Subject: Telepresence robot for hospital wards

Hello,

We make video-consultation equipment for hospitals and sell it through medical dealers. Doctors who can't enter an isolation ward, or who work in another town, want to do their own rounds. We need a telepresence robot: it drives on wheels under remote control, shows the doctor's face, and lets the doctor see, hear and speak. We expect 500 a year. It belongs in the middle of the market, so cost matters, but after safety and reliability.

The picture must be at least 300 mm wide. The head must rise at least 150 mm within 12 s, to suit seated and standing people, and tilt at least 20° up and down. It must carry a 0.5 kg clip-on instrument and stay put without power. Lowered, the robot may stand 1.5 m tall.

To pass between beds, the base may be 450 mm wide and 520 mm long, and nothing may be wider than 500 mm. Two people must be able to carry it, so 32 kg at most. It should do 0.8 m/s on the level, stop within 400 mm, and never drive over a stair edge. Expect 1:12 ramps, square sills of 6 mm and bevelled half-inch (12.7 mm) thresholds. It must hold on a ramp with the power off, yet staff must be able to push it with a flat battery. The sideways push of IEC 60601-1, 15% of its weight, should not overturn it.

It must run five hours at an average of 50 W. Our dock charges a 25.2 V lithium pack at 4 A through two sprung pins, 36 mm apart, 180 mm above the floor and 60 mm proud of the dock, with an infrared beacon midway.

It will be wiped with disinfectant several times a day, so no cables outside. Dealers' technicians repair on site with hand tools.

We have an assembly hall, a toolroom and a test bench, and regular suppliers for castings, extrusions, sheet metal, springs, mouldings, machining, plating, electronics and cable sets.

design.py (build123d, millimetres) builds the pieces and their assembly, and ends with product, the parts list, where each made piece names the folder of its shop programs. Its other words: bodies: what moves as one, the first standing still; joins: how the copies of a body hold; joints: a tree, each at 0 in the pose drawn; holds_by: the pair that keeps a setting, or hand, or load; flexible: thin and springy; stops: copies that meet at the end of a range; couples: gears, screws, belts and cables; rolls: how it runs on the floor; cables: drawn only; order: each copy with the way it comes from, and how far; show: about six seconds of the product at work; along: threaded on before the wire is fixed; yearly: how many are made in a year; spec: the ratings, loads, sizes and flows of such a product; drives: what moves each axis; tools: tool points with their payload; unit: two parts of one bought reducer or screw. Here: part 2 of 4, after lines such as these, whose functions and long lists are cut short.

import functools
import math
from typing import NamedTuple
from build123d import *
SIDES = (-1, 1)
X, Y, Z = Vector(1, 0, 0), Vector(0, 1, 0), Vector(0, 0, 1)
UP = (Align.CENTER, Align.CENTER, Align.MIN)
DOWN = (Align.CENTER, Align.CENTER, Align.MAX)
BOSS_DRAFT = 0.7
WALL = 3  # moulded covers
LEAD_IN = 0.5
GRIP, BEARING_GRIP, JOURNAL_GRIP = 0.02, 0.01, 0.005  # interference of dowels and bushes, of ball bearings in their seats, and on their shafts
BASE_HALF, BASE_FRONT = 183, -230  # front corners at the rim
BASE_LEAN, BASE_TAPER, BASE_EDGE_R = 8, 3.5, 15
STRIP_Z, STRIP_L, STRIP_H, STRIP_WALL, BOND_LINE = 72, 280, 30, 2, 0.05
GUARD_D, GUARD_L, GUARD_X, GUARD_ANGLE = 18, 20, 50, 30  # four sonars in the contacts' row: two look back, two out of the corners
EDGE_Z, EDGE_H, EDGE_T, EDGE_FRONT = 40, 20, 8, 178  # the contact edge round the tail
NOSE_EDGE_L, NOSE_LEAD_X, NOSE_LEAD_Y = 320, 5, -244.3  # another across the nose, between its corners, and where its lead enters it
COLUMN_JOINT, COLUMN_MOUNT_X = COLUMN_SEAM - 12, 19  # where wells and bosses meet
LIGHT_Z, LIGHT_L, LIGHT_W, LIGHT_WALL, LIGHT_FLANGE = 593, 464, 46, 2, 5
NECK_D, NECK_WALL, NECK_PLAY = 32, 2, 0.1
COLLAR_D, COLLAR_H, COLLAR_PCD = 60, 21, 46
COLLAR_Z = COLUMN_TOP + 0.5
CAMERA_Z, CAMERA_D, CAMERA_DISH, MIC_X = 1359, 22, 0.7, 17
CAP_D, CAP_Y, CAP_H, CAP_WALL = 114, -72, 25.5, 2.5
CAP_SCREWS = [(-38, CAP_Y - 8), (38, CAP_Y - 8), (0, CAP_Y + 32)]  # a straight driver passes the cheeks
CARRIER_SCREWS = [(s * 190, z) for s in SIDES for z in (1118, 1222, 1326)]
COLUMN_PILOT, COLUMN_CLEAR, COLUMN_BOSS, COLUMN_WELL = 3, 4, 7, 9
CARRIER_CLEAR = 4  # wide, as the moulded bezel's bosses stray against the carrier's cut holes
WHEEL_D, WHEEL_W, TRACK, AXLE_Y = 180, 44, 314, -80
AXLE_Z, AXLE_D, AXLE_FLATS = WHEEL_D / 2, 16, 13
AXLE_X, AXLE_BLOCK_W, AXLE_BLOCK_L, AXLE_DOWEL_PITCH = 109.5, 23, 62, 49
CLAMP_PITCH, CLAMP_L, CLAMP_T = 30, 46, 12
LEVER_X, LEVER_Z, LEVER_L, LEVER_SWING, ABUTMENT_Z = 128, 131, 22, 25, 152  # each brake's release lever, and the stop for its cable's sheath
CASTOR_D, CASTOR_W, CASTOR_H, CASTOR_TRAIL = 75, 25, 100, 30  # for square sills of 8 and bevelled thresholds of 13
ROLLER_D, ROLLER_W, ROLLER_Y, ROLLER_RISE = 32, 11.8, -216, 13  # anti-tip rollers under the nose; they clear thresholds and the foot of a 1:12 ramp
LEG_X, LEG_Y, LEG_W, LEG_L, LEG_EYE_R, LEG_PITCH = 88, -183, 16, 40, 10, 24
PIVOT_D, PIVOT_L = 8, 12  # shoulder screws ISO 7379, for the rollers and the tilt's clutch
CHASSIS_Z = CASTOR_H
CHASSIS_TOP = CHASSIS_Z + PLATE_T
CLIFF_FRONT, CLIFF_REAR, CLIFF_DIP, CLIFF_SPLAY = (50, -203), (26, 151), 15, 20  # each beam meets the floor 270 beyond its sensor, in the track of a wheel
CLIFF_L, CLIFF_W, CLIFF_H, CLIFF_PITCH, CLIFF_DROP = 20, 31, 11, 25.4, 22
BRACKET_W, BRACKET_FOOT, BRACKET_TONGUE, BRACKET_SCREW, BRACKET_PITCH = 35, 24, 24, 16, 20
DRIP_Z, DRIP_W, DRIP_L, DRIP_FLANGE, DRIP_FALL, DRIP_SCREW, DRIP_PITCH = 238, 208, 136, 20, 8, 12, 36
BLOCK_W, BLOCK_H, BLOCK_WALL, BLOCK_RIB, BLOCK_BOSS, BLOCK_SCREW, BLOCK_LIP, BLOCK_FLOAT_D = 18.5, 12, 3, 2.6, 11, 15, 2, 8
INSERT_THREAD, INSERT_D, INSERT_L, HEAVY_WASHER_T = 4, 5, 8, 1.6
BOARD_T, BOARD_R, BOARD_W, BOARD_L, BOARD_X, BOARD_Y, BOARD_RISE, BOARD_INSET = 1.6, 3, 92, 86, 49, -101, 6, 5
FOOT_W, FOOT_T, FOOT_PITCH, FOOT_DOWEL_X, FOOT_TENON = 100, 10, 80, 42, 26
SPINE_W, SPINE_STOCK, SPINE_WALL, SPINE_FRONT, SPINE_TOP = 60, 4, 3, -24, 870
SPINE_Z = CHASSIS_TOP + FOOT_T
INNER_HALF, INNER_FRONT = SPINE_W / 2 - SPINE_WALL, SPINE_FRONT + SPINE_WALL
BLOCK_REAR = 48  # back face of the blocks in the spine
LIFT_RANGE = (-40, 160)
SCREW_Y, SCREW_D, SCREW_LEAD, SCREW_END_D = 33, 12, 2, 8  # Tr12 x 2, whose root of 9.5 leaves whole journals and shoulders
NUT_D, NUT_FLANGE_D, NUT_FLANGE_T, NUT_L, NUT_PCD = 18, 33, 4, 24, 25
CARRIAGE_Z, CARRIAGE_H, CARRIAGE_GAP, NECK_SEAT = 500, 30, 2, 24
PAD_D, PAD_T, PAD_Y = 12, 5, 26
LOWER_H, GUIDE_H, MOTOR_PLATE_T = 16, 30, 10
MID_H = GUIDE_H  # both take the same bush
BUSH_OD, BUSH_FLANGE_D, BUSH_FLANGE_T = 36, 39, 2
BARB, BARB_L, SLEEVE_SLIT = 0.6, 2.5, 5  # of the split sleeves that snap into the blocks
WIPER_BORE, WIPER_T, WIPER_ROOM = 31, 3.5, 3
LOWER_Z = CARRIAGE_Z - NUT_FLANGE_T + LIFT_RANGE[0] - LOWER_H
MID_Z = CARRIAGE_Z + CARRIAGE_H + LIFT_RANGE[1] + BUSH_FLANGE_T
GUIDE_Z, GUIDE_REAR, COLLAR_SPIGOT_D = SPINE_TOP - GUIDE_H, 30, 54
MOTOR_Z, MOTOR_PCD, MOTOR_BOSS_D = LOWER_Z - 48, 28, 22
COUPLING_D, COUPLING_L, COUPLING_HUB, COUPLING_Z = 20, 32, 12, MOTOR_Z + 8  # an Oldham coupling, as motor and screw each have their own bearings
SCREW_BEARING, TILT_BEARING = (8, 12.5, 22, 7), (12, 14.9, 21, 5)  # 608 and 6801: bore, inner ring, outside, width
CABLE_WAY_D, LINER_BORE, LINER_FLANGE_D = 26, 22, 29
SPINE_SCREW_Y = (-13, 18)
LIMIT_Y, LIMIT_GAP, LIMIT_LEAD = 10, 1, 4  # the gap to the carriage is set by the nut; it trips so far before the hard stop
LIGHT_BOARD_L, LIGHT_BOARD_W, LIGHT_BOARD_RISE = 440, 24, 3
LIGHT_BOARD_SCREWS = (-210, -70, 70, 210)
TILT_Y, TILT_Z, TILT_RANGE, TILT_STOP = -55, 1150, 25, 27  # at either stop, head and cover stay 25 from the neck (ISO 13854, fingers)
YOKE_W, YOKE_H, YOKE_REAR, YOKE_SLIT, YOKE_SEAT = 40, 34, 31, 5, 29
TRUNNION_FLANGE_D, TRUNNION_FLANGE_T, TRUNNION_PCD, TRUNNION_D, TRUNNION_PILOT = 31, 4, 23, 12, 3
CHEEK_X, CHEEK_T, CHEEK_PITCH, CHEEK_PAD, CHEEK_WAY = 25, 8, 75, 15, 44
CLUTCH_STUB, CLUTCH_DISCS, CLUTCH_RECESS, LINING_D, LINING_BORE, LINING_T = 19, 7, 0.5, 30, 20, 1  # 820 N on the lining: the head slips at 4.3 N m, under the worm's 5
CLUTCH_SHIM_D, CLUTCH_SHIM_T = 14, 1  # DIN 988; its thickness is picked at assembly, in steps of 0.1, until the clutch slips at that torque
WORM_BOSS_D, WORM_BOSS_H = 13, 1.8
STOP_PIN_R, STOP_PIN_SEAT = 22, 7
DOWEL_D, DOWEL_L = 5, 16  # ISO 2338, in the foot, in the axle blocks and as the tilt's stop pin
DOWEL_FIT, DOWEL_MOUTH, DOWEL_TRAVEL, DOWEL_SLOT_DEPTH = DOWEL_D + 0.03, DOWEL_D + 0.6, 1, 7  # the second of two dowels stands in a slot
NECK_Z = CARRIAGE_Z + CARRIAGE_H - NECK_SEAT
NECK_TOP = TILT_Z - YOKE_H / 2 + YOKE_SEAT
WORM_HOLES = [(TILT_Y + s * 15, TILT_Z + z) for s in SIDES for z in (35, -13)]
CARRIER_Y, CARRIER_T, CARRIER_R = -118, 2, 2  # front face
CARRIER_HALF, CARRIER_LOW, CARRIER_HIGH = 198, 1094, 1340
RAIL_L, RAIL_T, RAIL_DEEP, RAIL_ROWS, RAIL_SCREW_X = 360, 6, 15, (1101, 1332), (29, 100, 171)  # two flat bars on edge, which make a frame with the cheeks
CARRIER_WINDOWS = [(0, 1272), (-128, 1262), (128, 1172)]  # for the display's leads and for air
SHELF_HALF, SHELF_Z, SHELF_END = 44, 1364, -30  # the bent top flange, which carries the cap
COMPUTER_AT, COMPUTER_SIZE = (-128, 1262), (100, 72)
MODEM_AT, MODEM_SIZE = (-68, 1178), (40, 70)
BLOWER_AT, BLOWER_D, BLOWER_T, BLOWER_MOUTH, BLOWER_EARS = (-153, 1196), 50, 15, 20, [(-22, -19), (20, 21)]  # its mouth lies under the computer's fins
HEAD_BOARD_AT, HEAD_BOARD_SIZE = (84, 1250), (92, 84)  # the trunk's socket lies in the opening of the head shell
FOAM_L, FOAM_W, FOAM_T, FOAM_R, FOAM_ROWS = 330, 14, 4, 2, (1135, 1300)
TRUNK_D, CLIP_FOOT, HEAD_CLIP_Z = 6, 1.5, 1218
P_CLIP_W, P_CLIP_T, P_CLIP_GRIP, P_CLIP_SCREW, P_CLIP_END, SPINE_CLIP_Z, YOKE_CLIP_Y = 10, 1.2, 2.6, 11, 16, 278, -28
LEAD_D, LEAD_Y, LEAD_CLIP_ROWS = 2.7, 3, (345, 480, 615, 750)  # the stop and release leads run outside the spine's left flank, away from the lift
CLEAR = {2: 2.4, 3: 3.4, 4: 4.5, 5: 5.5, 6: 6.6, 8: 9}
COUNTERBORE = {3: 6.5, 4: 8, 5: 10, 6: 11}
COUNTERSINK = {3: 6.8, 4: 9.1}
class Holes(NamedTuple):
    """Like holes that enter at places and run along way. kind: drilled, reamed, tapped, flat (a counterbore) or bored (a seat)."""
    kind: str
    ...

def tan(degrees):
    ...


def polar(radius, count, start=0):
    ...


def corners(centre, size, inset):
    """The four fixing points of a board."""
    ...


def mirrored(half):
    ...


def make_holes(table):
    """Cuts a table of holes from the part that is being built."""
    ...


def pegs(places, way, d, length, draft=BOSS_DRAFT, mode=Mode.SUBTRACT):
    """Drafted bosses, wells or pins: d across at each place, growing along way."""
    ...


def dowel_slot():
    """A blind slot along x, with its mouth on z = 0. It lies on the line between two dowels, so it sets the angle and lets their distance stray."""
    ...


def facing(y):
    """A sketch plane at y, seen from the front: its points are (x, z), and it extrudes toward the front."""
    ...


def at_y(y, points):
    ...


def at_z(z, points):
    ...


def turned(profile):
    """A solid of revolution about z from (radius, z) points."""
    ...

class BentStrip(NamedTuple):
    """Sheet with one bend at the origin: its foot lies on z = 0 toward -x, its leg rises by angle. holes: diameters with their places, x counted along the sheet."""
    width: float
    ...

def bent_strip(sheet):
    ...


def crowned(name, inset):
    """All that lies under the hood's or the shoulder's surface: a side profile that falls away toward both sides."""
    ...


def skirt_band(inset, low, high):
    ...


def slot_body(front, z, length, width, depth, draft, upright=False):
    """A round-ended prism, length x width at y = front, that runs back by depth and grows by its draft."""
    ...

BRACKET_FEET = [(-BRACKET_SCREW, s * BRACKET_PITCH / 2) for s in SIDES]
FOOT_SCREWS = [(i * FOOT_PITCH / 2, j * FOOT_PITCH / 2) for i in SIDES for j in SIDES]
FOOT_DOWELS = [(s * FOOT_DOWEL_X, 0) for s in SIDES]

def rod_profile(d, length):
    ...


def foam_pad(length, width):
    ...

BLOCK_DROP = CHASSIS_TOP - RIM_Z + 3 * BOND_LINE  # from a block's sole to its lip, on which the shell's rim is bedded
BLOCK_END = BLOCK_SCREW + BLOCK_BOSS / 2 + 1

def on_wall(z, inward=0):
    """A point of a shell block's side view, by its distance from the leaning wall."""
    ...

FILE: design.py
def make_shell_block():
    """A strap bonded down the base shell's wall, whose lip under the rim sets its height. Its sole lies flat on the chassis, and is moulded round a brass insert."""
    low = -BLOCK_DROP - BLOCK_LIP
    with BuildPart() as drafted:
        with BuildSketch(Plane.XY.offset(low)):
            Rectangle(3 * BLOCK_END, BLOCK_W)
        extrude(amount=BLOCK_H - low, taper=BOSS_DRAFT)
    with BuildPart() as block:
        with BuildSketch():
            Rectangle(BLOCK_SCREW, BLOCK_RIB, align=(Align.MIN, Align.CENTER))
            with Locations((BLOCK_SCREW, 0)):
                Circle(BLOCK_BOSS / 2)
        extrude(amount=INSERT_L + 1, taper=BOSS_DRAFT)
        split(bisect_by=Plane((BLOCK_WALL / 2, 0, 0), z_dir=(1, 0, -tan(BASE_LEAN))))
        with BuildSketch(Plane.XZ) as side_view:
            Polygon(on_wall(BLOCK_H), on_wall(-BLOCK_DROP), on_wall(-BLOCK_DROP, -BLOCK_WALL), on_wall(low, -BLOCK_WALL), on_wall(low, BLOCK_WALL), on_wall(0, BLOCK_WALL),
                    (BLOCK_END, 0), (BLOCK_END, BLOCK_WALL), on_wall(BLOCK_WALL, BLOCK_WALL), on_wall(BLOCK_H, BLOCK_WALL - 2 * (BLOCK_H - BLOCK_WALL) * tan(BASE_LEAN / 2 + BOSS_DRAFT)), align=None)
            fillet(side_view.vertices().sort_by_distance(on_wall(BLOCK_WALL, BLOCK_WALL))[0], BLOCK_WALL / 2)
        extrude(amount=BLOCK_W, both=True)
        add(drafted.part, mode=Mode.INTERSECT)
        pegs([(BLOCK_SCREW, 0, 0)], Z, INSERT_D, INSERT_L, draft=0)
        pegs([(BLOCK_SCREW, 0, 0)], Z, INSERT_THREAD, INSERT_L + 1, draft=0)
    return block.part


TONGUE = Rot(0, CLIFF_DIP, 0)  # a bracket's tongue, from its bend
CLIFF_SEAT = BRACKET_TONGUE - CLIFF_L / 2
CLIFF_SCREWS = [(CLIFF_SEAT, s * CLIFF_PITCH / 2) for s in SIDES]
DRIP_SCREWS = [(s * DRIP_PITCH / 2, DRIP_Z + DRIP_SCREW) for s in SIDES]
BRACKET_SHEET = BentStrip(BRACKET_W, BRACKET_FOOT, BRACKET_TONGUE, -CLIFF_DIP, [(CLEAR[4], BRACKET_FEET), (CLEAR[3], CLIFF_SCREWS)])
DRIP_SHEET = BentStrip(DRIP_W, DRIP_FLANGE, DRIP_L, 90 - DRIP_FALL, [(CLEAR[4], [(DRIP_Z - z, x) for x, z in DRIP_SCREWS])])


def make_cliff_bracket():
    return bent_strip(BRACKET_SHEET)


def make_drip_cover():
    """A roof over both boards, hung on the spine: what runs down the column drips off ahead of them."""
    return bent_strip(DRIP_SHEET)


AXLE_NOTCH_W, AXLE_NOTCH_H = AXLE_D + 0.1, AXLE_FLATS - 0.3
AXLE_BLOCK_H = CHASSIS_Z - AXLE_Z - AXLE_FLATS / 2 + AXLE_NOTCH_H
AXLE_BLOCK_HOLES = [Holes("drilled", CLEAR[6], AXLE_BLOCK_H, Z, [(0, k * CLAMP_PITCH / 2, -AXLE_BLOCK_H) for k in SIDES]),
                    Holes("reamed", DOWEL_FIT, AXLE_BLOCK_H, Z, [(0, -AXLE_DOWEL_PITCH / 2, -AXLE_BLOCK_H)], sink=DOWEL_MOUTH)]
AXLE_BLOCK_SLOT = Plane((0, AXLE_DOWEL_PITCH / 2, 0), x_dir=Y, z_dir=-Z)


def make_axle_block():
    """It hangs under the chassis on two dowels, one in a hole and one in a slot, which set the wheel's toe; the axle's upper flat bears in its notch."""
    with BuildPart() as block:
        with BuildSketch():
            RectangleRounded(AXLE_BLOCK_W, AXLE_BLOCK_L, 3)
        extrude(amount=-AXLE_BLOCK_H)
        with Locations((0, 0, -AXLE_BLOCK_H)):
            Box(AXLE_BLOCK_W, AXLE_NOTCH_W, AXLE_NOTCH_H, align=UP, mode=Mode.SUBTRACT)
        make_holes(AXLE_BLOCK_HOLES)
        add(AXLE_BLOCK_SLOT * dowel_slot(), mode=Mode.SUBTRACT)
    return block.part


CLAMP_HOLES = [Holes("tapped", 6, CLAMP_T, -Z, [(0, k * CLAMP_PITCH / 2, CLAMP_T) for k in SIDES])]


def make_axle_clamp(finished=True):
    """Drawn up against the axle's lower flat; it stays clear of the block's sole."""
    with BuildPart() as clamp:
        with BuildSketch():
            RectangleRounded(AXLE_BLOCK_W - 3, CLAMP_L, 3)
        extrude(amount=CLAMP_T)
        make_holes(CLAMP_HOLES * finished)
    return clamp.part


ROLLER_Z = ROLLER_RISE + ROLLER_D / 2
LEG_EYE = (ROLLER_Y - LEG_Y, ROLLER_Z - CHASSIS_Z)
LEG_HOLES = [Holes("tapped", 6, LEG_W, -X, [(LEG_W / 2, *LEG_EYE)]), Holes("tapped", 6, 12, -Z, [(0, k * LEG_PITCH / 2, 0) for k in SIDES], through=False)]


def make_roller_leg():
    """It reaches down and forward from the chassis; one piece serves both sides."""
    y, z = LEG_EYE
    with BuildPart() as leg:
        with BuildSketch(Plane.YZ) as side_view:
            Polygon((LEG_L / 2, 0), (-LEG_L / 2, 0), (y - 1.4 * LEG_EYE_R, z - LEG_EYE_R), (y + LEG_EYE_R, z - LEG_EYE_R), (LEG_L / 2, -LEG_L / 2), align=None)
            fillet([v for v in side_view.vertices() if v.Y < 0], LEG_EYE_R - 2)
        extrude(amount=LEG_W / 2, both=True)
        make_holes(LEG_HOLES)
    return leg.part


CONTACT_D, CONTACT_T, CONTACT_STUD, CONTACT_THREAD, CONTACT_RELIEF = 16, 3, 12, 5, 3.8
CONTACT_PROFILE = [(0, -CONTACT_STUD), (CONTACT_THREAD / 2 - LEAD_IN, -CONTACT_STUD), (CONTACT_THREAD / 2, LEAD_IN - CONTACT_STUD), (CONTACT_THREAD / 2, -2), (CONTACT_RELIEF / 2, -2), (CONTACT_RELIEF / 2, 0),
                   (CONTACT_D / 2, 0), (CONTACT_D / 2, CONTACT_T - 1), (CONTACT_D / 2 - 1, CONTACT_T), (0, CONTACT_T)]


def make_charge_contact():
    """A stud with an M5 thread, which the dock's sprung pins meet."""
    return turned(CONTACT_PROFILE)


def board(size, holes, peg_holes=()):
    with BuildPart() as part:
        with BuildSketch():
            RectangleRounded(*size, BOARD_R)
            with Locations(*holes):
                Circle(1.6, mode=Mode.SUBTRACT)
            if peg_holes:
                with Locations(*peg_holes):
                    Circle(PEG_D / 2, mode=Mode.SUBTRACT)
        extrude(amount=BOARD_T)
    return part.part


BASE_BOARD_HOLES = corners((0, 0), (BOARD_W, BOARD_L), BOARD_INSET)
HEAD_BOARD_HOLES = corners((0, 0), HEAD_BOARD_SIZE, BOARD_INSET)
LIGHT_BOARD_HOLES = [(0, y) for y in LIGHT_BOARD_SCREWS]
POWER_PLUGS = {"battery": (-20, 33), "left wheel": (-38, 15), "right wheel": (-38, -7), "charge": (-24, -35), "switch": (24, -35), "stop": (39, -18), "link": (38, 2), "trunk": (27, 25),
               "safety": (25, 37)}
MOTION_PLUGS = {"link": (-38, 2), "dock eye": (-38, 22), "light": (-26, 36), "lift": (-8, 36), "lower limit": (11, 36), "upper limit": (25, 36), "left sonar": (-22, -36), "front eye": (0, -36),
                "right sonar": (22, -36), "cliff 1": (-38, -24), "cliff 2": (39, -16), "cliff 3": (-38, -12), "cliff 4": (39, 16), "safety": (39, 0), "guard": (-7, 1)}
HEAD_PLUGS = {"trunk": (-39, -21), "computer": (-39, 4), "encoder": (-40, 22), "tilt": (-22, -35), "left speaker": (-18, 37), "right speaker": (22, 37)}
LIGHT_PLUGS = {"light": (0, -200)}
PEG_D, PEG_OUT, PEG_PITCH = 3, 1.7, 4.7  # Micro-Fit 3.0 right-angle headers
HEAD_BOARD_PEGS = [Vector(HEAD_PLUGS[name]) + offset for name, offset in (
    ("trunk", (-PEG_OUT, 0)), ("tilt", (0, -PEG_OUT)), *[("computer", (-PEG_OUT, s * PEG_PITCH / 2)) for s in SIDES])]


def make_power_board():
    return board((BOARD_W, BOARD_L), BASE_BOARD_HOLES)


def make_motion_board():
    return board((BOARD_W, BOARD_L), BASE_BOARD_HOLES)


def make_head_board():
    return board(HEAD_BOARD_SIZE, HEAD_BOARD_HOLES, HEAD_BOARD_PEGS)


def make_light_board():
    return board((LIGHT_BOARD_W, LIGHT_BOARD_L), LIGHT_BOARD_HOLES)


# ---------------------------------------------------------------- spine and lift

BLOCK_HALF = INNER_HALF - 0.05
TENON_Z = SPINE_Z + FOOT_TENON / 2
SPINE_ROWS = {"motor plate": MOTOR_Z + MOTOR_PLATE_T / 2, "lower block": LOWER_Z + LOWER_H / 2, "mid block": MID_Z + MID_H / 2, "guide block": GUIDE_Z + GUIDE_H / 2}
LIMITS = [(SPINE_W / 2, LIMIT_Y, z) for z in (CARRIAGE_Z + LIFT_RANGE[0] + LIMIT_LEAD, CARRIAGE_Z + CARRIAGE_H + LIFT_RANGE[1] - LIMIT_LEAD)]
LIGHT_SCREWS = [(0, LIGHT_Z + z) for z in LIGHT_BOARD_SCREWS]


def side_places(side, half, heights):
    return [(side * half, y, z) for z in heights for y in SPINE_SCREW_Y]


def side_threads(z, size=4, depth=9):
    return [Holes("tapped", size, depth, -X * s, side_places(s, BLOCK_HALF, [z]), through=False) for s in SIDES]


def mount_threads(z):
    return [Holes("tapped", 4, 10, -Y, [(s * COLUMN_MOUNT_X, BLOCK_REAR, z) for s in SIDES], through=False)]


def block_plan(rear):
    """What fills the spine, from its front wall back to rear."""
    with BuildSketch() as plan:
        Polygon(*mirrored([(BLOCK_HALF, INNER_FRONT), (BLOCK_HALF, rear)]), align=None)
        chamfer(plan.vertices(), 1.5)
    return plan.sketch


def block(z, height, rear, holes):
    with BuildPart() as part:
        with BuildSketch(Plane.XY.offset(z)):
            add(block_plan(rear))
        extrude(amount=height)
        make_holes(holes)
    return part.part


FOOT_HOLES = [Holes("drilled", CLEAR[6], FOOT_T, -Z, at_z(SPINE_Z, FOOT_SCREWS)), Holes("reamed", DOWEL_FIT, FOOT_T, -Z, at_z(SPINE_Z, FOOT_DOWELS[:1])), *side_threads(TENON_Z, 5, 12)]
FOOT_SLOT = Plane((*FOOT_DOWELS[1], CHASSIS_TOP), x_dir=X, z_dir=Z)


def make_foot():
    with BuildPart() as foot:
        with BuildSketch(Plane.XY.offset(CHASSIS_TOP)):
            RectangleRounded(FOOT_W, FOOT_W, 8)
        extrude(amount=FOOT_T)
        with BuildSketch(Plane.XY.offset(SPINE_Z)):
            add(block_plan(GUIDE_REAR))
        extrude(amount=FOOT_TENON)
        make_holes(FOOT_HOLES)
        add(FOOT_SLOT * dowel_slot(), mode=Mode.SUBTRACT)
    return foot.part


SPINE_END = SPINE_TOP - 0.5  # the collar stands on the guide block, not on the sawn end
SPINE_HOLES = [*[Holes("drilled", CLEAR[size], SPINE_WALL, -X * s, side_places(s, SPINE_W / 2, heights)) for s in SIDES for size, heights in ((5, [TENON_Z]), (4, SPINE_ROWS.values()))],
               Holes("tapped", 8, SPINE_WALL, -X, LIMITS, pitch=1), Holes("tapped", 3, SPINE_WALL, Y, at_y(SPINE_FRONT, LIGHT_SCREWS)),
               Holes("tapped", 4, SPINE_WALL, Y, at_y(SPINE_FRONT, [*DRIP_SCREWS, (P_CLIP_SCREW, SPINE_CLIP_Z)])),
               Holes("tapped", 4, SPINE_WALL, X, [(-SPINE_W / 2, LEAD_Y - P_CLIP_SCREW, z) for z in LEAD_CLIP_ROWS])]


def make_spine():
    """Channel 60 x 60 x 4, open toward the back; its inside is milled true for the blocks and the slide pads."""
    with BuildPart() as spine:
        with BuildSketch(Plane.XY.offset(SPINE_Z)):
            with Locations((0, SPINE_FRONT + SPINE_W / 2)):
                Rectangle(SPINE_W, SPINE_W)
            with Locations((0, INNER_FRONT + SPINE_W / 2)):
                Rectangle(2 * INNER_HALF, SPINE_W, mode=Mode.SUBTRACT)
        extrude(amount=SPINE_END - SPINE_Z)
        make_holes(SPINE_HOLES)
    return spine.part


MOTOR_SCREWS = [(x, SCREW_Y + y) for x, y in polar(MOTOR_PCD / 2, 4, 45)]
MOTOR_PLATE_TOP, LOWER_TOP = MOTOR_Z + MOTOR_PLATE_T, LOWER_Z + LOWER_H
BEARING_SEAT = SCREW_BEARING[3] + 0.5
MOTOR_PLATE_HOLES = [Holes("bored", MOTOR_BOSS_D + 0.1, MOTOR_PLATE_T, -Z, [(0, SCREW_Y, MOTOR_PLATE_TOP)], sink=MOTOR_BOSS_D + 0.7),
                     Holes("bored", CABLE_WAY_D, MOTOR_PLATE_T, -Z, [(0, 0, MOTOR_PLATE_TOP)], sink=CABLE_WAY_D + 1),
                     Holes("drilled", CLEAR[3], MOTOR_PLATE_T, -Z, at_z(MOTOR_PLATE_TOP, MOTOR_SCREWS)), *side_threads(SPINE_ROWS["motor plate"])]
LOWER_HOLES = [Holes("bored", SCREW_BEARING[2] - BEARING_GRIP, BEARING_SEAT, -Z, [(0, SCREW_Y, LOWER_TOP)], through=False, sink=SCREW_BEARING[2] + 0.8),
               Holes("drilled", 17, LOWER_H, -Z, [(0, SCREW_Y, LOWER_TOP)]),
               Holes("bored", CABLE_WAY_D, LOWER_H, -Z, [(0, 0, LOWER_TOP)], sink=CABLE_WAY_D + 1),
               Holes("flat", LINER_FLANGE_D, LOWER_H - MOTOR_PLATE_T, Z, [(0, 0, LOWER_Z)], through=False),
               *side_threads(SPINE_ROWS["lower block"]), *mount_threads(SPINE_ROWS["lower block"])]
MID_HOLES = [Holes("bored", SCREW_BEARING[2] - BEARING_GRIP, BEARING_SEAT, Z, [(0, SCREW_Y, MID_Z)], through=False, sink=SCREW_BEARING[2] + 0.8),
             Holes("drilled", 17, MID_H, Z, [(0, SCREW_Y, MID_Z)]),
             Holes("bored", BUSH_OD, MID_H, Z, [(0, 0, MID_Z)], sink=BUSH_OD + 1),
             *side_threads(SPINE_ROWS["mid block"]), *mount_threads(SPINE_ROWS["mid block"])]
COLLAR_SCREWS = polar(COLLAR_PCD / 2, 4, 45)
GUIDE_HOLES = [Holes("bored", BUSH_OD, GUIDE_H, -Z, [(0, 0, SPINE_TOP)], sink=BUSH_OD + 1),
               Holes("tapped", 3, 8, -Z, at_z(SPINE_TOP, COLLAR_SCREWS), through=False), *side_threads(GUIDE_Z + GUIDE_H / 2)]


def make_motor_plate():
    return block(MOTOR_Z, MOTOR_PLATE_T, BLOCK_REAR, MOTOR_PLATE_HOLES)


def make_lower_block():
    return block(LOWER_Z, LOWER_H, BLOCK_REAR, LOWER_HOLES)


def make_mid_block():
    return block(MID_Z, MID_H, BLOCK_REAR, MID_HOLES)


def make_guide_block():
    return block(GUIDE_Z, GUIDE_H, GUIDE_REAR, GUIDE_HOLES)


def sleeve_profile(bore, seat, flange, grip):
    """A flange on z = 0, and a barb that comes out under a block as thick as grip."""
    inner, outer, catch = bore / 2, seat / 2 - 0.01, -grip - 0.2
    return [(inner + LEAD_IN, catch - BARB_L), (outer - 0.3, catch - BARB_L), (outer + BARB, catch - 0.3), (outer + BARB, catch), (outer, catch), (outer, 0), (flange / 2, 0),
            (flange / 2, BUSH_FLANGE_T), (inner + LEAD_IN, BUSH_FLANGE_T), (inner, BUSH_FLANGE_T - LEAD_IN), (inner, catch - BARB_L + LEAD_IN)]


def split_sleeve(profile):
    """Slit, so that it closes by hand to pass its barb, and needs no press fit."""
    with BuildPart() as sleeve:
        add(turned(profile))
        Box(BUSH_FLANGE_D, SLEEVE_SLIT, 3 * GUIDE_H, align=(Align.MIN, Align.CENTER, Align.CENTER), mode=Mode.SUBTRACT)
    return sleeve.part


BUSH_PROFILE = sleeve_profile(NECK_D, BUSH_OD, BUSH_FLANGE_D, GUIDE_H)
LINER_PROFILE = sleeve_profile(LINER_BORE, CABLE_WAY_D, LINER_FLANGE_D, MOTOR_PLATE_T)


def make_guide_bush():
    return split_sleeve(BUSH_PROFILE)


def make_cable_liner():
    """These keep the trunk off the blocks' edges."""
    return split_sleeve(LINER_PROFILE)


COLLAR_L = COLLAR_Z + COLLAR_H - SPINE_TOP
COLLAR_BORE, COLLAR_RECESS_D, COLLAR_RECESS, COLLAR_SINK = NECK_D + 0.8, BUSH_FLANGE_D + 0.1, BUSH_FLANGE_T + WIPER_ROOM, 3.2
COLLAR_PROFILE = [(COLLAR_RECESS_D / 2, 0), (COLLAR_SPIGOT_D / 2 - LEAD_IN, 0), (COLLAR_SPIGOT_D / 2, LEAD_IN), (COLLAR_SPIGOT_D / 2, COLLAR_L - COLLAR_H), (COLLAR_D / 2, COLLAR_L - COLLAR_H),
                  (COLLAR_D / 2, COLLAR_L - 1), (COLLAR_D / 2 - 1, COLLAR_L), (COLLAR_BORE / 2, COLLAR_L), (COLLAR_BORE / 2, COLLAR_RECESS), (COLLAR_RECESS_D / 2, COLLAR_RECESS)]
COLLAR_HOLES = [Holes("flat", COUNTERBORE[3], COLLAR_SINK, -Z, at_z(COLLAR_L, COLLAR_SCREWS), through=False),
                Holes("drilled", 4, COLLAR_L - COLLAR_SINK, -Z, at_z(COLLAR_L - COLLAR_SINK, COLLAR_SCREWS))]


def make_collar():
    with BuildPart() as collar:
        add(turned(COLLAR_PROFILE))
        make_holes(COLLAR_HOLES)
    return collar.part


CARRIAGE_HALF, CARRIAGE_TOP = INNER_HALF - CARRIAGE_GAP, CARRIAGE_Z + CARRIAGE_H
NECK_SCREW_Z, NECK_SCREW_SINK, PAD_Z, PAD_SINK = NECK_Z + NECK_SEAT / 2, 0.4, CARRIAGE_Z + CARRIAGE_H / 2, PAD_T - CARRIAGE_GAP + 0.15
NUT_SCREWS = [(x, SCREW_Y + y) for x, y in polar(NUT_PCD / 2, 4, 45)]
CARRIAGE_HOLES = [Holes("bored", NECK_D, NECK_SEAT, -Z, [(0, 0, CARRIAGE_TOP)], through=False, sink=NECK_D + 1),
                  Holes("flat", CABLE_WAY_D, CARRIAGE_H, -Z, [(0, 0, CARRIAGE_TOP)]),
                  Holes("drilled", NUT_D + 0.25, CARRIAGE_H, -Z, [(0, SCREW_Y, CARRIAGE_TOP)]),
                  Holes("tapped", 3, 10, Z, at_z(CARRIAGE_Z, NUT_SCREWS), through=False),
                  *[Holes(kind, d, depth, -X * s, [(s * CARRIAGE_HALF, y, z)], through=kind == "tapped") for s in SIDES
                    for kind, d, depth, y, z in (("tapped", 6, 10, 0, NECK_SCREW_Z), ("bored", PAD_D, PAD_SINK, PAD_Y, PAD_Z))]]


def carriage_plan():
    with BuildSketch() as plan:
        Polygon(*mirrored([(CARRIAGE_HALF, INNER_FRONT + CARRIAGE_GAP), (CARRIAGE_HALF, BLOCK_REAR - 1)]), align=None)
        fillet(plan.vertices(), 4)
    return plan.sketch


def make_carriage():
    with BuildPart() as carriage:
        with BuildSketch(Plane.XY.offset(CARRIAGE_Z)):
            add(carriage_plan())
        extrude(amount=CARRIAGE_H)
        make_holes(CARRIAGE_HOLES)
    return carriage.part


PAD_PROFILE = rod_profile(PAD_D + 0.08, PAD_T)


def make_slide_pad():
    """It keeps the carriage from turning; the spine's wall keeps it in its seat."""
    return turned(PAD_PROFILE)


NECK_HOLES = [Holes("drilled", 4.2, NECK_WALL + 1, -X * s, [(s * NECK_D / 2, 0, NECK_SCREW_Z)]) for s in SIDES]  # the cone points of two set screws seat in them


def make_neck():
    with BuildPart() as neck:
        with BuildSketch(Plane.XY.offset(NECK_Z)):
            Circle((NECK_D - NECK_PLAY) / 2)
            Circle(NECK_D / 2 - NECK_WALL, mode=Mode.SUBTRACT)
        extrude(amount=NECK_TOP - NECK_Z)
        make_holes(NECK_HOLES)
    return neck.part


# ---------------------------------------------------------------- tilt unit and carrier

TRUNNION_SCREWS = polar(TRUNNION_PCD / 2, 3, 90)
TRUNNION_PILOT_D, YOKE_LOW, YOKE_TOP = 17, TILT_Z - YOKE_H / 2, TILT_Z + YOKE_H / 2
YOKE_SCREWS = [((NECK_D / 2 + YOKE_REAR) / 2, TILT_Z + k * 8) for k in SIDES]
YOKE_JAW = (YOKE_W - YOKE_SLIT) / 2
STUB_END = YOKE_W / 2 - CLUTCH_STUB  # the drive trunnion reaches so far into the nose
WEB_X = STUB_END - CLUTCH_RECESS  # where the clutch's springs bear

YOKE_HOLES = [Holes("bored", NECK_D, YOKE_SEAT, Z, [(0, 0, YOKE_LOW)], through=False, sink=NECK_D + 1),
              Holes("flat", CABLE_WAY_D, YOKE_H, Z, [(0, 0, YOKE_LOW)]),
              Holes("bored", TRUNNION_PILOT_D, YOKE_W / 2 + WEB_X, X, [(-YOKE_W / 2, TILT_Y, TILT_Z)], through=False, sink=TRUNNION_PILOT_D + 0.6),
              Holes("reamed", TRUNNION_D, YOKE_W, X, [(-YOKE_W / 2, TILT_Y, TILT_Z)], sink=TRUNNION_D + 0.6),
              Holes("tapped", 3, 8, X, [(-YOKE_W / 2, TILT_Y + y, TILT_Z + z) for y, z in TRUNNION_SCREWS], through=False),
              Holes("reamed", DOWEL_D - GRIP, STOP_PIN_SEAT, X, [(-YOKE_W / 2, TILT_Y + STOP_PIN_R, TILT_Z)], through=False),
              Holes("tapped", 4, 8, -Z, [(P_CLIP_SCREW, YOKE_CLIP_Y, YOKE_TOP)], through=False),
              Holes("drilled", CLEAR[5], YOKE_JAW, -X, [(YOKE_W / 2, y, z) for y, z in YOKE_SCREWS]),
              Holes("tapped", 5, YOKE_JAW, X, [(-YOKE_W / 2, y, z) for y, z in YOKE_SCREWS])]


def yoke_outline():
    with BuildSketch() as outline:
        with Locations(((TILT_Y + YOKE_REAR) / 2, TILT_Z)):
            Rectangle(YOKE_REAR - TILT_Y, YOKE_H)
        fillet(outline.vertices().group_by(Axis.X)[-1], 3)
        with Locations((TILT_Y, TILT_Z)):
            Circle(YOKE_H / 2)
    return outline.sketch


def make_yoke():
    """A slit clamp on the neck, whose nose carries both trunnions and houses the clutch."""
    with BuildPart() as yoke:
        with BuildSketch(Plane.YZ):
            add(yoke_outline())
        extrude(amount=YOKE_W / 2, both=True)
        with Locations((0, YOKE_REAR / 2, TILT_Z)):
            Box(YOKE_SLIT, YOKE_REAR, YOKE_H, mode=Mode.SUBTRACT)
        make_holes(YOKE_HOLES)
    return yoke.part


JOURNAL_Z, JOURNAL_R = CHEEK_X - YOKE_W / 2, (TRUNNION_D + JOURNAL_GRIP) / 2  # from the yoke's side
TRUNNION_L = JOURNAL_Z + TILT_BEARING[3] - 0.2
JOURNAL_PROFILE = [(TRUNNION_FLANGE_D / 2, TRUNNION_FLANGE_T), (7.2, TRUNNION_FLANGE_T), (7.2, JOURNAL_Z), (JOURNAL_R, JOURNAL_Z), (JOURNAL_R, TRUNNION_L - 0.3), (JOURNAL_R - 0.3, TRUNNION_L), (0, TRUNNION_L)]
TRUNNION_PROFILE = [(0, -TRUNNION_PILOT), (TRUNNION_PILOT_D / 2 - 0.32, -TRUNNION_PILOT), (TRUNNION_PILOT_D / 2 - 0.02, 0.3 - TRUNNION_PILOT), (TRUNNION_PILOT_D / 2 - 0.02, 0),
                    (TRUNNION_FLANGE_D / 2, 0), *JOURNAL_PROFILE]
STUB_R, LINING_SEAT_R = TRUNNION_D / 2 - 0.02, LINING_BORE / 2 - 0.1
DRIVE_PROFILE = [(0, -CLUTCH_STUB), (STUB_R - LEAD_IN, -CLUTCH_STUB), (STUB_R, LEAD_IN - CLUTCH_STUB), (STUB_R, LINING_T / 2), (LINING_SEAT_R, LINING_T / 2), (LINING_SEAT_R, LINING_T),
                 (TRUNNION_FLANGE_D / 2, LINING_T), *JOURNAL_PROFILE]
TRUNNION_HOLES = [Holes("drilled", CLEAR[3], TRUNNION_FLANGE_T, -Z, at_z(TRUNNION_FLANGE_T, TRUNNION_SCREWS), sink=COUNTERSINK[3])]
WORM_SHAFT_D, WORM_SHAFT_FLAT, WORM_SHAFT_L, MAGNET_D, MAGNET_T = 8, 7, 14, 6, 2.5
SOCKET_PLAY, SOCKET_DEPTH = 0.04, 11.3
CLUTCH_THREAD = Holes("tapped", 6, 13, Z, [(0, 0, -CLUTCH_STUB)], through=False)
SOCKET_PILOT = Holes("flat", 6, SOCKET_DEPTH + 3, -Z, [(0, 0, TRUNNION_L)], through=False)  # it leaves room for the broach's chips


def motor_socket():
    """Takes the worm gear motor's 8 mm shaft with its 7 mm flat."""
    with BuildSketch() as socket:
        Circle(WORM_SHAFT_D / 2 + SOCKET_PLAY)
        split(bisect_by=Plane.XZ.offset(WORM_SHAFT_FLAT - WORM_SHAFT_D / 2 + 0.02), keep=Keep.BOTTOM)
    return socket.sketch


def make_drive_trunnion():
    """Its stub can turn in the yoke, and disc springs draw its flange onto the lining: a hand on the head slips it, and the encoder still reads the true angle."""
    with BuildPart() as trunnion:
        add(turned(DRIVE_PROFILE))
        with BuildSketch(Plane.XY.offset(TRUNNION_L)):
            add(motor_socket())
        extrude(amount=-SOCKET_DEPTH, mode=Mode.SUBTRACT)
        make_holes([CLUTCH_THREAD, SOCKET_PILOT])
    return trunnion.part


MAGNET_POCKET = Holes("flat", MAGNET_D + 0.1, MAGNET_T, -Z, [(0, 0, TRUNNION_L)], through=False)


def make_magnet_trunnion():
    with BuildPart() as trunnion:
        add(turned(TRUNNION_PROFILE))
        make_holes([*TRUNNION_HOLES, MAGNET_POCKET])
    return trunnion.part


CARRIER_BACK = CARRIER_Y + CARRIER_T
CHEEK_OUT, CHEEK_FOOT, CHEEK_TOP = CHEEK_X + CHEEK_T, (CHEEK_PITCH + CHEEK_PAD) / 2, RAIL_ROWS[1] - RAIL_T / 2 - 1
CHEEK_SCREWS = [(s * (CHEEK_X + CHEEK_T / 2), z) for s in SIDES for z in (TILT_Z - CHEEK_PITCH / 2, TILT_Z + CHEEK_PITCH / 2, CHEEK_TOP - CHEEK_PAD / 2)]
ENCODER_SCREWS = [(TILT_Y, TILT_Z + k * 15) for k in SIDES]
RING_RELIEF_D = 18  # clear of the bearing's inner ring


def cheek_holes(side):
    return [Holes("bored", TILT_BEARING[2] - BEARING_GRIP, TILT_BEARING[3], X * side, [(side * CHEEK_X, TILT_Y, TILT_Z)], through=False, sink=TILT_BEARING[2] + 0.6),
            Holes("tapped", 4, 10, Y, at_y(CARRIER_BACK, [p for p in CHEEK_SCREWS if p[0] * side > 0]), through=False)]


# The gearbox's boss sits in a pilot that is bored with the bearing's seat; its screws only hold it
MOTOR_CHEEK_HOLES = [*cheek_holes(1), Holes("flat", RING_RELIEF_D, TILT_BEARING[3] + 0.5, X, [(CHEEK_X, TILT_Y, TILT_Z)], through=False),
                     Holes("bored", WORM_BOSS_D + 0.03, CHEEK_T, X, [(CHEEK_X, TILT_Y, TILT_Z)], sink=WORM_BOSS_D + 0.6),
                     Holes("drilled", CLEAR[4], CHEEK_T, X, [(CHEEK_X, y, z) for y, z in WORM_HOLES])]
ENCODER_CHEEK_HOLES = [*cheek_holes(-1), Holes("drilled", RING_RELIEF_D, CHEEK_T, -X, [(-CHEEK_X, TILT_Y, TILT_Z)]),
                       Holes("tapped", 3, CHEEK_T, -X, [(-CHEEK_X, y, z) for y, z in ENCODER_SCREWS])]


def cheek_outline(side):
    """From the lower rail round the bearing, and on as an arm to the upper rail; the cables pass under the arm."""
    front, reach, top = CARRIER_BACK - TILT_Y, STOP_PIN_R + (1 if side > 0 else 7), CHEEK_TOP - TILT_Z
    arm = front + CHEEK_WAY
    points = [(front, -CHEEK_FOOT), (front + 18, -CHEEK_FOOT), (reach, -22), (reach, CHEEK_FOOT if side > 0 else 22), (arm + 16, top), (front, top),
              (front, top - CHEEK_PAD), (front + 16, top - CHEEK_PAD), (arm, top - 2 * CHEEK_PAD), (arm, CHEEK_FOOT), (front, CHEEK_FOOT)]
    with BuildSketch() as outline:
        with Locations((TILT_Y, TILT_Z)):
            Polygon(*points, align=None)
        fillet([v for v in outline.vertices() if v.X > CARRIER_BACK + 1], 8)
    return outline.sketch


SLOT_W, SLOT_SWEEP = DOWEL_D + 1, TILT_STOP - 1.3


def stop_slot():
    with BuildSketch() as slot:
        SlotArc(CenterArc((TILT_Y, TILT_Z), STOP_PIN_R, -SLOT_SWEEP, 2 * SLOT_SWEEP), SLOT_W)
    return slot.sketch


def cheek(side, holes):
    with BuildPart() as part:
        with BuildSketch(Plane.YZ.offset(side * CHEEK_X)):
            add(cheek_outline(side))
            if side < 0:
                add(stop_slot(), mode=Mode.SUBTRACT)
        extrude(amount=side * CHEEK_T)
        make_holes(holes)
    return part.part


def make_motor_cheek():
    return cheek(1, MOTOR_CHEEK_HOLES)


def make_encoder_cheek():
    return cheek(-1, ENCODER_CHEEK_HOLES)


RAIL_SCREWS = [(s * x, z) for z in RAIL_ROWS for s in SIDES for x in RAIL_SCREW_X]
RAIL_HOLES = [Holes("tapped", 3, 9, Y, [(s * x, 0, 0) for s in SIDES for x in RAIL_SCREW_X], through=False)]


def make_carrier_rail():
    with BuildPart() as rail:
        Box(RAIL_L, RAIL_DEEP, RAIL_T, align=(Align.CENTER, Align.MIN, Align.CENTER))
        make_holes(RAIL_HOLES)
    return rail.part


MODULE_SCREWS = [point for at, size in ((COMPUTER_AT, COMPUTER_SIZE), (MODEM_AT, MODEM_SIZE), (HEAD_BOARD_AT, HEAD_BOARD_SIZE)) for point in corners(at, size, BOARD_INSET)]
BLOWER_SCREWS = [(BLOWER_AT[0] + x, BLOWER_AT[1] - y) for x, y in BLOWER_EARS]
STANDOFFS = MODULE_SCREWS + BLOWER_SCREWS
CAMERA_GAP_HALF, CAMERA_GAP_END, SHELF_WAY, SHELF_WAY_D = 28, -102, (0, CAP_Y + 2), 16
BEND_Z = SHELF_Z - CARRIER_R  # where the shelf's bend begins


def carrier_face():
    """The upright part of the carrier, with its holes, up to the bend."""
    with BuildSketch() as face:
        with Locations((0, (CARRIER_LOW + CARRIER_HIGH) / 2)):
            RectangleRounded(2 * CARRIER_HALF, CARRIER_HIGH - CARRIER_LOW, 6)
        with Locations(*CARRIER_WINDOWS):
            RectangleRounded(70, 34, 8, mode=Mode.SUBTRACT)
        with Locations(*[(s * (SHELF_HALF + CAMERA_GAP_HALF) / 2, (CARRIER_HIGH + BEND_Z) / 2) for s in SIDES]):
            Rectangle(SHELF_HALF - CAMERA_GAP_HALF, BEND_Z - CARRIER_HIGH)
        for d, places in ((CARRIER_CLEAR, CARRIER_SCREWS), (CLEAR[4], CHEEK_SCREWS), (CLEAR[3], RAIL_SCREWS), (4.2, STANDOFFS)):
            with Locations(*places):
                Circle(d / 2, mode=Mode.SUBTRACT)
    return face.sketch


def carrier_shelf():
    """The shelf seen from above, from the bend on."""
    start = CARRIER_BACK + CARRIER_R
    with BuildSketch() as shelf:
        Polygon(*mirrored([(CAMERA_GAP_HALF, CAMERA_GAP_END), (CAMERA_GAP_HALF, start), (SHELF_HALF, start), (SHELF_HALF, SHELF_END)]), align=None)
        fillet(shelf.vertices().group_by(Axis.Y)[-1], 20)
        with Locations(*CAP_SCREWS):
            Circle(COLUMN_CLEAR / 2, mode=Mode.SUBTRACT)
        with Locations(SHELF_WAY):
            Circle(SHELF_WAY_D / 2, mode=Mode.SUBTRACT)
    return shelf.sketch


def make_carrier():
    with BuildPart() as carrier:
        with BuildSketch(facing(CARRIER_BACK)):
            add(carrier_face())
        extrude(amount=CARRIER_T)
        for x in (-SHELF_HALF, CAMERA_GAP_HALF):
            with BuildSketch(Plane.YZ.offset(x)):
                with Locations((CARRIER_BACK + CARRIER_R, BEND_Z)):
                    Circle(CARRIER_R + CARRIER_T)
                    Circle(CARRIER_R, mode=Mode.SUBTRACT)
                    Rectangle(10, 10, align=(Align.MAX, Align.MIN), mode=Mode.INTERSECT)
            extrude(amount=SHELF_HALF - CAMERA_GAP_HALF)
        with BuildSketch(Plane.XY.offset(SHELF_Z)):
            add(carrier_shelf())
        extrude(amount=CARRIER_T)
    return carrier.part


def make_foam_strip():
    return foam_pad(FOAM_L, FOAM_W)


RING_BORE, RING_PROUD = 11, 0.3
RING_PROFILE = [(RING_BORE / 2, -1.5), (CAMERA_D / 2 + 1.5, -1.5), (CAMERA_D / 2 + 1.5, 0), (CAMERA_D / 2, 0), (CAMERA_D / 2, WALL + RING_PROUD - 0.5),
                (CAMERA_D / 2 - 0.5, WALL + RING_PROUD), (RING_BORE / 2 + 1.5, WALL + RING_PROUD), (RING_BORE / 2, WALL + RING_PROUD - 1.5)]


def make_camera_ring():
    return turned(RING_PROFILE)


# ---------------------------------------------------------------- bought parts, drawn to their outer sizes

HEX_KEY = {3: 2.5, 4: 3, 5: 4, 6: 5}
CAP_HEAD = {3: 5.5, 4: 7, 5: 8.5, 6: 10}
BUTTON_HEAD = {3: (5.7, 1.65), 4: (7.6, 2.2)}
SUNK_HEAD = {3: 6.72, 4: 8.96}


def hex_socket(top, across, depth):
    with BuildPart() as socket:
        with BuildSketch(Plane.XY.offset(top)):
            RegularPolygon(across / 2, 6, major_radius=False)
        extrude(amount=-depth)
    return socket.part


@functools.cache
def make_screw(spec):
    """A standard screw by its name; its shank points to -z."""
    standard, size = spec.split()
    d, length = map(float, size.lstrip("M").split("x"))
    r, key = d / 2, HEX_KEY.get(d, 0)
    shank = [(0, -length), (0.78 * r, -length), (r, 0.12 * d - length)]
    if standard == "ISO4762":
        head = CAP_HEAD[d] / 2
        outline, top, depth = [(r, 0), (head, 0), (head, 0.9 * d), (0.9 * head, d)], d, 0.55 * d
    elif standard == "ISO7380":
        head, top = BUTTON_HEAD[d][0] / 2, BUTTON_HEAD[d][1]
        outline, key, depth = [(r, 0), (head, 0), (head, 0.15 * top), (0.9 * head, 0.4 * top), (0.45 * head, top)], key - 0.5, 0.6 * top
    elif standard == "ISO10642":
        outline, top, key, depth = [(r, r - SUNK_HEAD[d] / 2), (SUNK_HEAD[d] / 2, 0)], 0, key - 0.5, 0.4 * d
    elif standard == "ISO4027":
        shank, outline, top, key, depth = [(0, -length), (r / 4, -length), (r, 0.75 * r - length)], [(r, 0)], 0, r, r
    elif standard == "ISO4026":
        outline, top, key, depth = [(r, 0)], 0, r, r
    else:
        shank, top = [(0, -length), (0.2 * r, -length), (r, 0.8 * d - length)], 0.83 * d
        outline = [(r, 0), (0.95 * d, 0), (0.95 * d, 0.58 * top), (0.62 * d, top)]
    with BuildPart() as screw:
        add(turned([*shank, *outline, (0, top)]))
        if standard == "TAPPING":
            with Locations((0, 0, top)):
                for turn in (0, 90):
                    Box(d, 0.2 * d, top / 2, rotation=(0, 0, turn), align=DOWN, mode=Mode.SUBTRACT)
        else:
            add(hex_socket(top, key, depth), mode=Mode.SUBTRACT)
    return screw.part


def make_tube(outer, bore, low, high):
    return turned([(bore / 2, low), (outer / 2, low), (outer / 2, high), (bore / 2, high)])


def make_hexagon(across, bore, low, high):
    with BuildPart() as nut:
        with BuildSketch(Plane.XY.offset(low)):
            RegularPolygon(across / 2, 6, major_radius=False)
            Circle(bore / 2, mode=Mode.SUBTRACT)
        extrude(amount=high - low)
    return nut.part


def make_inner_ring(bearing):
    return make_tube(bearing[1], bearing[0], 0, bearing[3])


def make_outer_ring(bearing):
    return make_tube(bearing[2], bearing[1] + 0.2, 0, bearing[3])


def make_shoulder_screw():
    """Its shoulder seats on z = 0; the M6 thread points down."""
    r, top = PIVOT_D / 2, PIVOT_L + 5.5
    with BuildPart() as screw:
        add(turned([(0, -11), (2.4, -11), (3, -10.4), (3, -2.6), (2.29, -2.6), (2.29, 0), (r - 0.24, 0), (r, 0.24), (r, PIVOT_L - 2), (0.94 * r, PIVOT_L - 2),
                    (0.94 * r, PIVOT_L), (6.5, PIVOT_L), (6.5, top - 0.5), (6, top), (0, top)]))
        add(hex_socket(top, 4, 3.3), mode=Mode.SUBTRACT)
    return screw.part


THRUST_T, DISC_D, DISC_BORE, DISC_T = 1.6, 16, 8.2, 0.9
DISC_H = (PIVOT_L - CLUTCH_RECESS - 2 * THRUST_T - CLUTCH_SHIM_T) / CLUTCH_DISCS  # as fitted; 1.25 free
CLUTCH_SHIM_Z = THRUST_T + CLUTCH_DISCS * DISC_H  # on the inner edge of the last spring


def make_disc_spring():
    return turned([(DISC_D / 2, 0), (DISC_D / 2, DISC_T), (DISC_BORE / 2, DISC_H), (DISC_BORE / 2, DISC_H - DISC_T)])


DOG_W, DOG_H, COUPLING_SCREW_Z = 5, 3, COUPLING_HUB / 2


def make_coupling_hub():
    with BuildPart() as hub:
        Box(COUPLING_D, DOG_W, COUPLING_HUB + DOG_H, rotation=(0, 0, 45), align=UP)
        Cylinder(COUPLING_D / 2, COUPLING_L, align=UP, mode=Mode.INTERSECT)
        Cylinder(COUPLING_D / 2, COUPLING_HUB, align=UP)
        pegs([(0, 0, 0)], Z, SCREW_END_D + 0.03, COUPLING_L, draft=0)
        pegs([(0, 0, COUPLING_SCREW_Z)], Y, 4, COUPLING_D, draft=0)
    return hub.part


def make_coupling_disc():
    """It slides on both hubs' dogs, and so takes up 1 mm of offset."""
    with BuildPart() as disc:
        Cylinder(COUPLING_D / 2, COUPLING_L - 2 * COUPLING_HUB)
        for s in SIDES:
            with Locations((0, 0, s * (COUPLING_L / 2 - COUPLING_HUB))):
                Box(2 * COUPLING_D, DOG_W, 2 * DOG_H + 0.4, rotation=(0, 0, -45 * s), mode=Mode.SUBTRACT)
    return disc.part


def make_grommet(hole, bore, panel):
    """Its flange lies on z = 0; the lip is pushed through the panel."""
    with BuildPart() as grommet:
        Cylinder(hole / 2 + 2.5, 2, align=UP)
        fillet(grommet.edges().filter_by(GeomType.CIRCLE), 0.8)
        with Locations((0, 0, -panel)):
            Cone(hole / 2 - 0.5, hole / 2 + 0.8, 2, align=DOWN)
        Cylinder(hole / 2, panel, align=DOWN)
        Cylinder(bore / 2, 4 * panel + 4, mode=Mode.SUBTRACT)
    return grommet.part


def make_cable_clip():
    """Stuck on z = 0; the trunk snaps in along y."""
    with BuildPart() as clip:
        Box(16, 12, CLIP_FOOT, align=UP)
        with BuildSketch(Plane.XZ):
            with Locations((0, CLIP_FOOT + TRUNK_D / 2)):
                Circle(TRUNK_D / 2 + 1.2)
                Circle(TRUNK_D / 2, mode=Mode.SUBTRACT)
                Rectangle(0.7 * TRUNK_D, TRUNK_D, align=(Align.CENTER, Align.MIN), mode=Mode.SUBTRACT)
        extrude(amount=4, both=True)
    return clip.part


def make_p_clip():
    """It lies on z = 0, and its loop grips the trunk along y."""
    r = TRUNK_D / 2 + P_CLIP_T
    with BuildPart() as clip:
        with BuildSketch(Plane.XZ):
            Rectangle(P_CLIP_END, P_CLIP_GRIP, align=(Align.MIN, Align.MIN))
            with Locations((0, r)):
                Circle(r)
                Circle(TRUNK_D / 2, mode=Mode.SUBTRACT)
            with Locations((0, P_CLIP_T)):
                Rectangle(P_CLIP_END, P_CLIP_GRIP - 2 * P_CLIP_T, align=(Align.MIN, Align.MIN), mode=Mode.SUBTRACT)
        extrude(amount=P_CLIP_W / 2, both=True)
        fillet(clip.edges().filter_by(Axis.Z).group_by(Axis.X)[-1], 0.4 * P_CLIP_W)
        pegs([(P_CLIP_SCREW, 0, 0)], Z, 4.4, P_CLIP_GRIP, draft=0)
    return clip.part


def make_magnet():
    with BuildPart() as magnet:
        Cylinder(MAGNET_D / 2, MAGNET_T, align=UP)
        chamfer(magnet.edges().filter_by(GeomType.CIRCLE), 0.15)
    return magnet.part


def make_board_pillar():
    with BuildPart() as pillar:
        Cylinder(3.25, BOARD_RISE, align=UP)
        chamfer(pillar.edges().filter_by(GeomType.CIRCLE), 0.44)
        with BuildSketch():
            RegularPolygon(2.75, 6, major_radius=False, rotation=30)
        extrude(amount=BOARD_RISE, mode=Mode.INTERSECT)
        pegs([(0, 0, BOARD_RISE)], -Z, 3, 4.5, draft=0)
        add(turned([(0, -6), (1.2, -6), (1.5, -5.7), (1.5, -0.75), (1.18, -0.75), (1.18, 0), (0, 0)]))
    return pillar.part


HUB_D, STATOR_D, BRAKE_D, AXLE_END = 150, 96, 72, AXLE_X - AXLE_BLOCK_W / 2 - TRACK / 2  # the hub motor turns about z; its axle points to -z
LEVER_PIN, LEVER_W, LEVER_T = Vector(0, LEVER_Z - AXLE_Z, LEVER_X - TRACK / 2), 8, 3


def make_hub_stator():
    """With the housing of its spring-applied brake, and on that the bracket for the release lever and its cable."""
    shoulder, back, top, eye = AXLE_END + AXLE_BLOCK_W, -WHEEL_W / 2 - 1, ABUTMENT_Z - AXLE_Z, LEVER_PIN.Z - LEVER_L
    with BuildPart() as stator:
        with BuildSketch(Plane.YZ):
            Polygon((BRAKE_D / 2 - 2, back), (top, back), (top, eye - 5), (top - LEVER_T, eye - 5), (top - LEVER_T, back - LEVER_T), (LEVER_PIN.Y + 4, back - LEVER_T),
                    (LEVER_PIN.Y + 4, LEVER_PIN.Z - 4), (BRAKE_D / 2 - 2, LEVER_PIN.Z - 4), align=None)
        extrude(amount=LEVER_W / 2 + LEVER_T, both=True)
        with Locations(LEVER_PIN + Z * LEVER_T):
            Box(LEVER_W + 0.2, 9, 9, align=DOWN, mode=Mode.SUBTRACT)
        pegs([LEVER_PIN - X * LEVER_W * 0.6], X, LEVER_T, 1.2 * LEVER_W, draft=0, mode=Mode.ADD)
        pegs([(0, top, eye)], -Y, LEVER_T, LEVER_T, draft=0)
        add(turned([(3.5, AXLE_END), (AXLE_D / 2, AXLE_END), (AXLE_D / 2, shoulder), (12, shoulder), (12, shoulder + 2), (BRAKE_D / 2 - 1, shoulder + 2), (BRAKE_D / 2, shoulder + 3),
                    (BRAKE_D / 2, 1 - WHEEL_W / 2), (STATOR_D / 2, 1 - WHEEL_W / 2), (STATOR_D / 2, 12), (0, 12), (0, -10), (3.5, -10)]))
        with Locations(*[(0, s * (AXLE_FLATS + 5) / 2, AXLE_END) for s in SIDES]):
            Box(AXLE_D, 5, AXLE_BLOCK_W, align=UP, mode=Mode.SUBTRACT)
    return stator.part


def make_brake_lever():
    """Pulled up, it lifts the brake's armature against its springs."""
    with BuildPart() as lever:
        with BuildSketch(Plane.YZ):
            with Locations((LEVER_PIN.Y, LEVER_PIN.Z)):
                Rectangle(LEVER_T, LEVER_L + 4, align=(Align.CENTER, Align.MAX))
                Circle(LEVER_T - 0.2)
                Circle(LEVER_T / 2 + 0.03, mode=Mode.SUBTRACT)
        extrude(amount=LEVER_W / 2, both=True)
    return lever.part


def make_hub_rotor():
    half = WHEEL_W / 2
    with BuildPart() as rotor:
        add(turned([(STATOR_D / 2 + 0.1, -half), (HUB_D / 2, -half), (HUB_D / 2, half), (HUB_D / 2 - 12, half), (HUB_D / 2 - 15, half - 3), (22, half - 3), (20, half), (0, half), (0, 12.1), (STATOR_D / 2 + 0.1, 12.1)]))
        pegs(at_z(half, polar(HUB_D / 2 - 6, 8)), -Z, 6, 2, draft=0)
    return rotor.part


def make_tyre():
    with BuildPart() as tyre:
        Cylinder(WHEEL_D / 2, WHEEL_W)
        fillet(tyre.edges().filter_by(GeomType.CIRCLE), 10)
        Cylinder(HUB_D / 2, WHEEL_W, mode=Mode.SUBTRACT)
    return tyre.part


CASTOR_AXLE = Location((CASTOR_TRAIL, 0, CASTOR_D / 2 - CASTOR_H), (90, 0, 0))


def make_castor_head():
    return turned([(0, -9.9), (8.5, -9.9), (8.5, -7.9), (6, -7.9), (6, -5), (22, -5), (22, -2.2), (19.8, 0), (5, 0), (5, 24), (4, 25), (0, 25)])


def make_castor_fork():
    with BuildPart() as fork:
        with BuildSketch(Plane.XY.offset(-5.2)):
            Circle(22)
            Rectangle(30.8, 34)
            Circle(6.1, mode=Mode.SUBTRACT)
        extrude(amount=-2.5)
        for s in SIDES:
            with BuildSketch(Plane.XZ.offset(s * 15.75)):
                Polygon((-15.4, -5.2), (-15.4, -7.7), (21.4, -68.2), (39.4, -58.3), (15.4, -5.2), align=None)
                with Locations((CASTOR_TRAIL, CASTOR_D / 2 - CASTOR_H)):
                    Circle(10.4)
            extrude(amount=1.25, both=True)
        add(CASTOR_AXLE * turned([(0, -20.2), (6.8, -20.2), (6.8, -14.5), (4, -14.5), (4, 14.5), (6.8, 14.5), (6.8, 20.2), (0, 20.2)]))
    return fork.part


def make_castor_wheel():
    with BuildPart() as wheel:
        with Locations(CASTOR_AXLE):
            Cylinder(CASTOR_D / 2, CASTOR_W)
            fillet(wheel.edges().filter_by(GeomType.CIRCLE), 5)
            Cylinder(27.75, CASTOR_W, mode=Mode.SUBTRACT)
            Cylinder(27.75, CASTOR_W / 2)
            Cylinder(9.2, 28.6)
            Cylinder(4.1, 29, mode=Mode.SUBTRACT)
    return wheel.part


def make_lock_nut():
    with BuildPart() as nut:
        add(make_hexagon(16, 10, 0, 8.4))
        add(turned([(5, 8.4), (7.5, 8.4), (6.4, 11.4), (5, 11.4)]))
    return nut.part


def make_roller():
    with BuildPart() as roller:
        Cylinder(ROLLER_D / 2, ROLLER_W - 1)
        fillet(roller.edges().filter_by(GeomType.CIRCLE), 3)
        Cylinder(PIVOT_D, ROLLER_W)
        Cylinder(PIVOT_D / 2 + 0.04, ROLLER_W, mode=Mode.SUBTRACT)
    return roller.part


HANDLE_THREAD, HANDLE_DEEP, HANDLE_ROD, HANDLE_PULL, HANDLE_RISE = 12, 42, 28, 10, 24


def make_release_sleeve():
    """Both Bowden cables end in it; it holds the handle's twist lock and a switch."""
    r = HANDLE_THREAD / 2
    return turned([(r - 0.6, -HANDLE_DEEP), (r - 0.6, -14), (r, -14), (r, 0), (r + 3, 0), (r + 3, 2), (r, 4), (3.05, 4), (3.05, -HANDLE_ROD), (4, -HANDLE_ROD), (4, -HANDLE_DEEP)])


def make_release_handle():
    with BuildPart() as handle:
        with BuildSketch(Plane.XY.offset(HANDLE_RISE)):
            SlotOverall(40, 11)
        extrude(amount=-9)
        fillet(handle.edges(), 3)
        pegs([(0, 0, -HANDLE_ROD)], Z, 6, HANDLE_ROD + HANDLE_RISE - 5, draft=0, mode=Mode.ADD)
    return handle.part


def make_guard_sonar():
    """One transducer with its electronics; its rim lies on the wall, at z = 0."""
    r = GUARD_D / 2
    return turned([(0, -GUARD_L), (r - 1, -GUARD_L), (r, 1 - GUARD_L), (r, 0), (r + 1.5, 0), (r + 1, 1), (r - 2, 1), (r - 2, 0.5), (0, 0.5)])


def make_contact_edge():
    """A rubber strip with a switch along its whole length, bent round the tail."""
    low, high = (EDGE_Z + s * EDGE_H / 2 for s in SIDES)
    with BuildPart() as edge:
        add(skirt_band(-EDGE_T, low, high))
        fillet([rim for rim in edge.edges() if rim.bounding_box().size.Z < 1 and rim.center().Y > BASE_FRONT], EDGE_T / 2)
        add(skirt_band(-BOND_LINE, low - 1, high + 1), mode=Mode.SUBTRACT)
        split(bisect_by=facing(EDGE_FRONT), keep=Keep.BOTTOM)
    return edge.part


def make_nose_edge():
    """The same strip across the nose, under the sensors."""
    with BuildPart() as edge:
        add(slot_body(BASE_FRONT - 28, EDGE_Z, NOSE_EDGE_L, EDGE_H, 40, 0))
        add(crowned("hood", -BOND_LINE), mode=Mode.SUBTRACT)
        add(crowned("hood", -EDGE_T), mode=Mode.INTERSECT)
    return edge.part
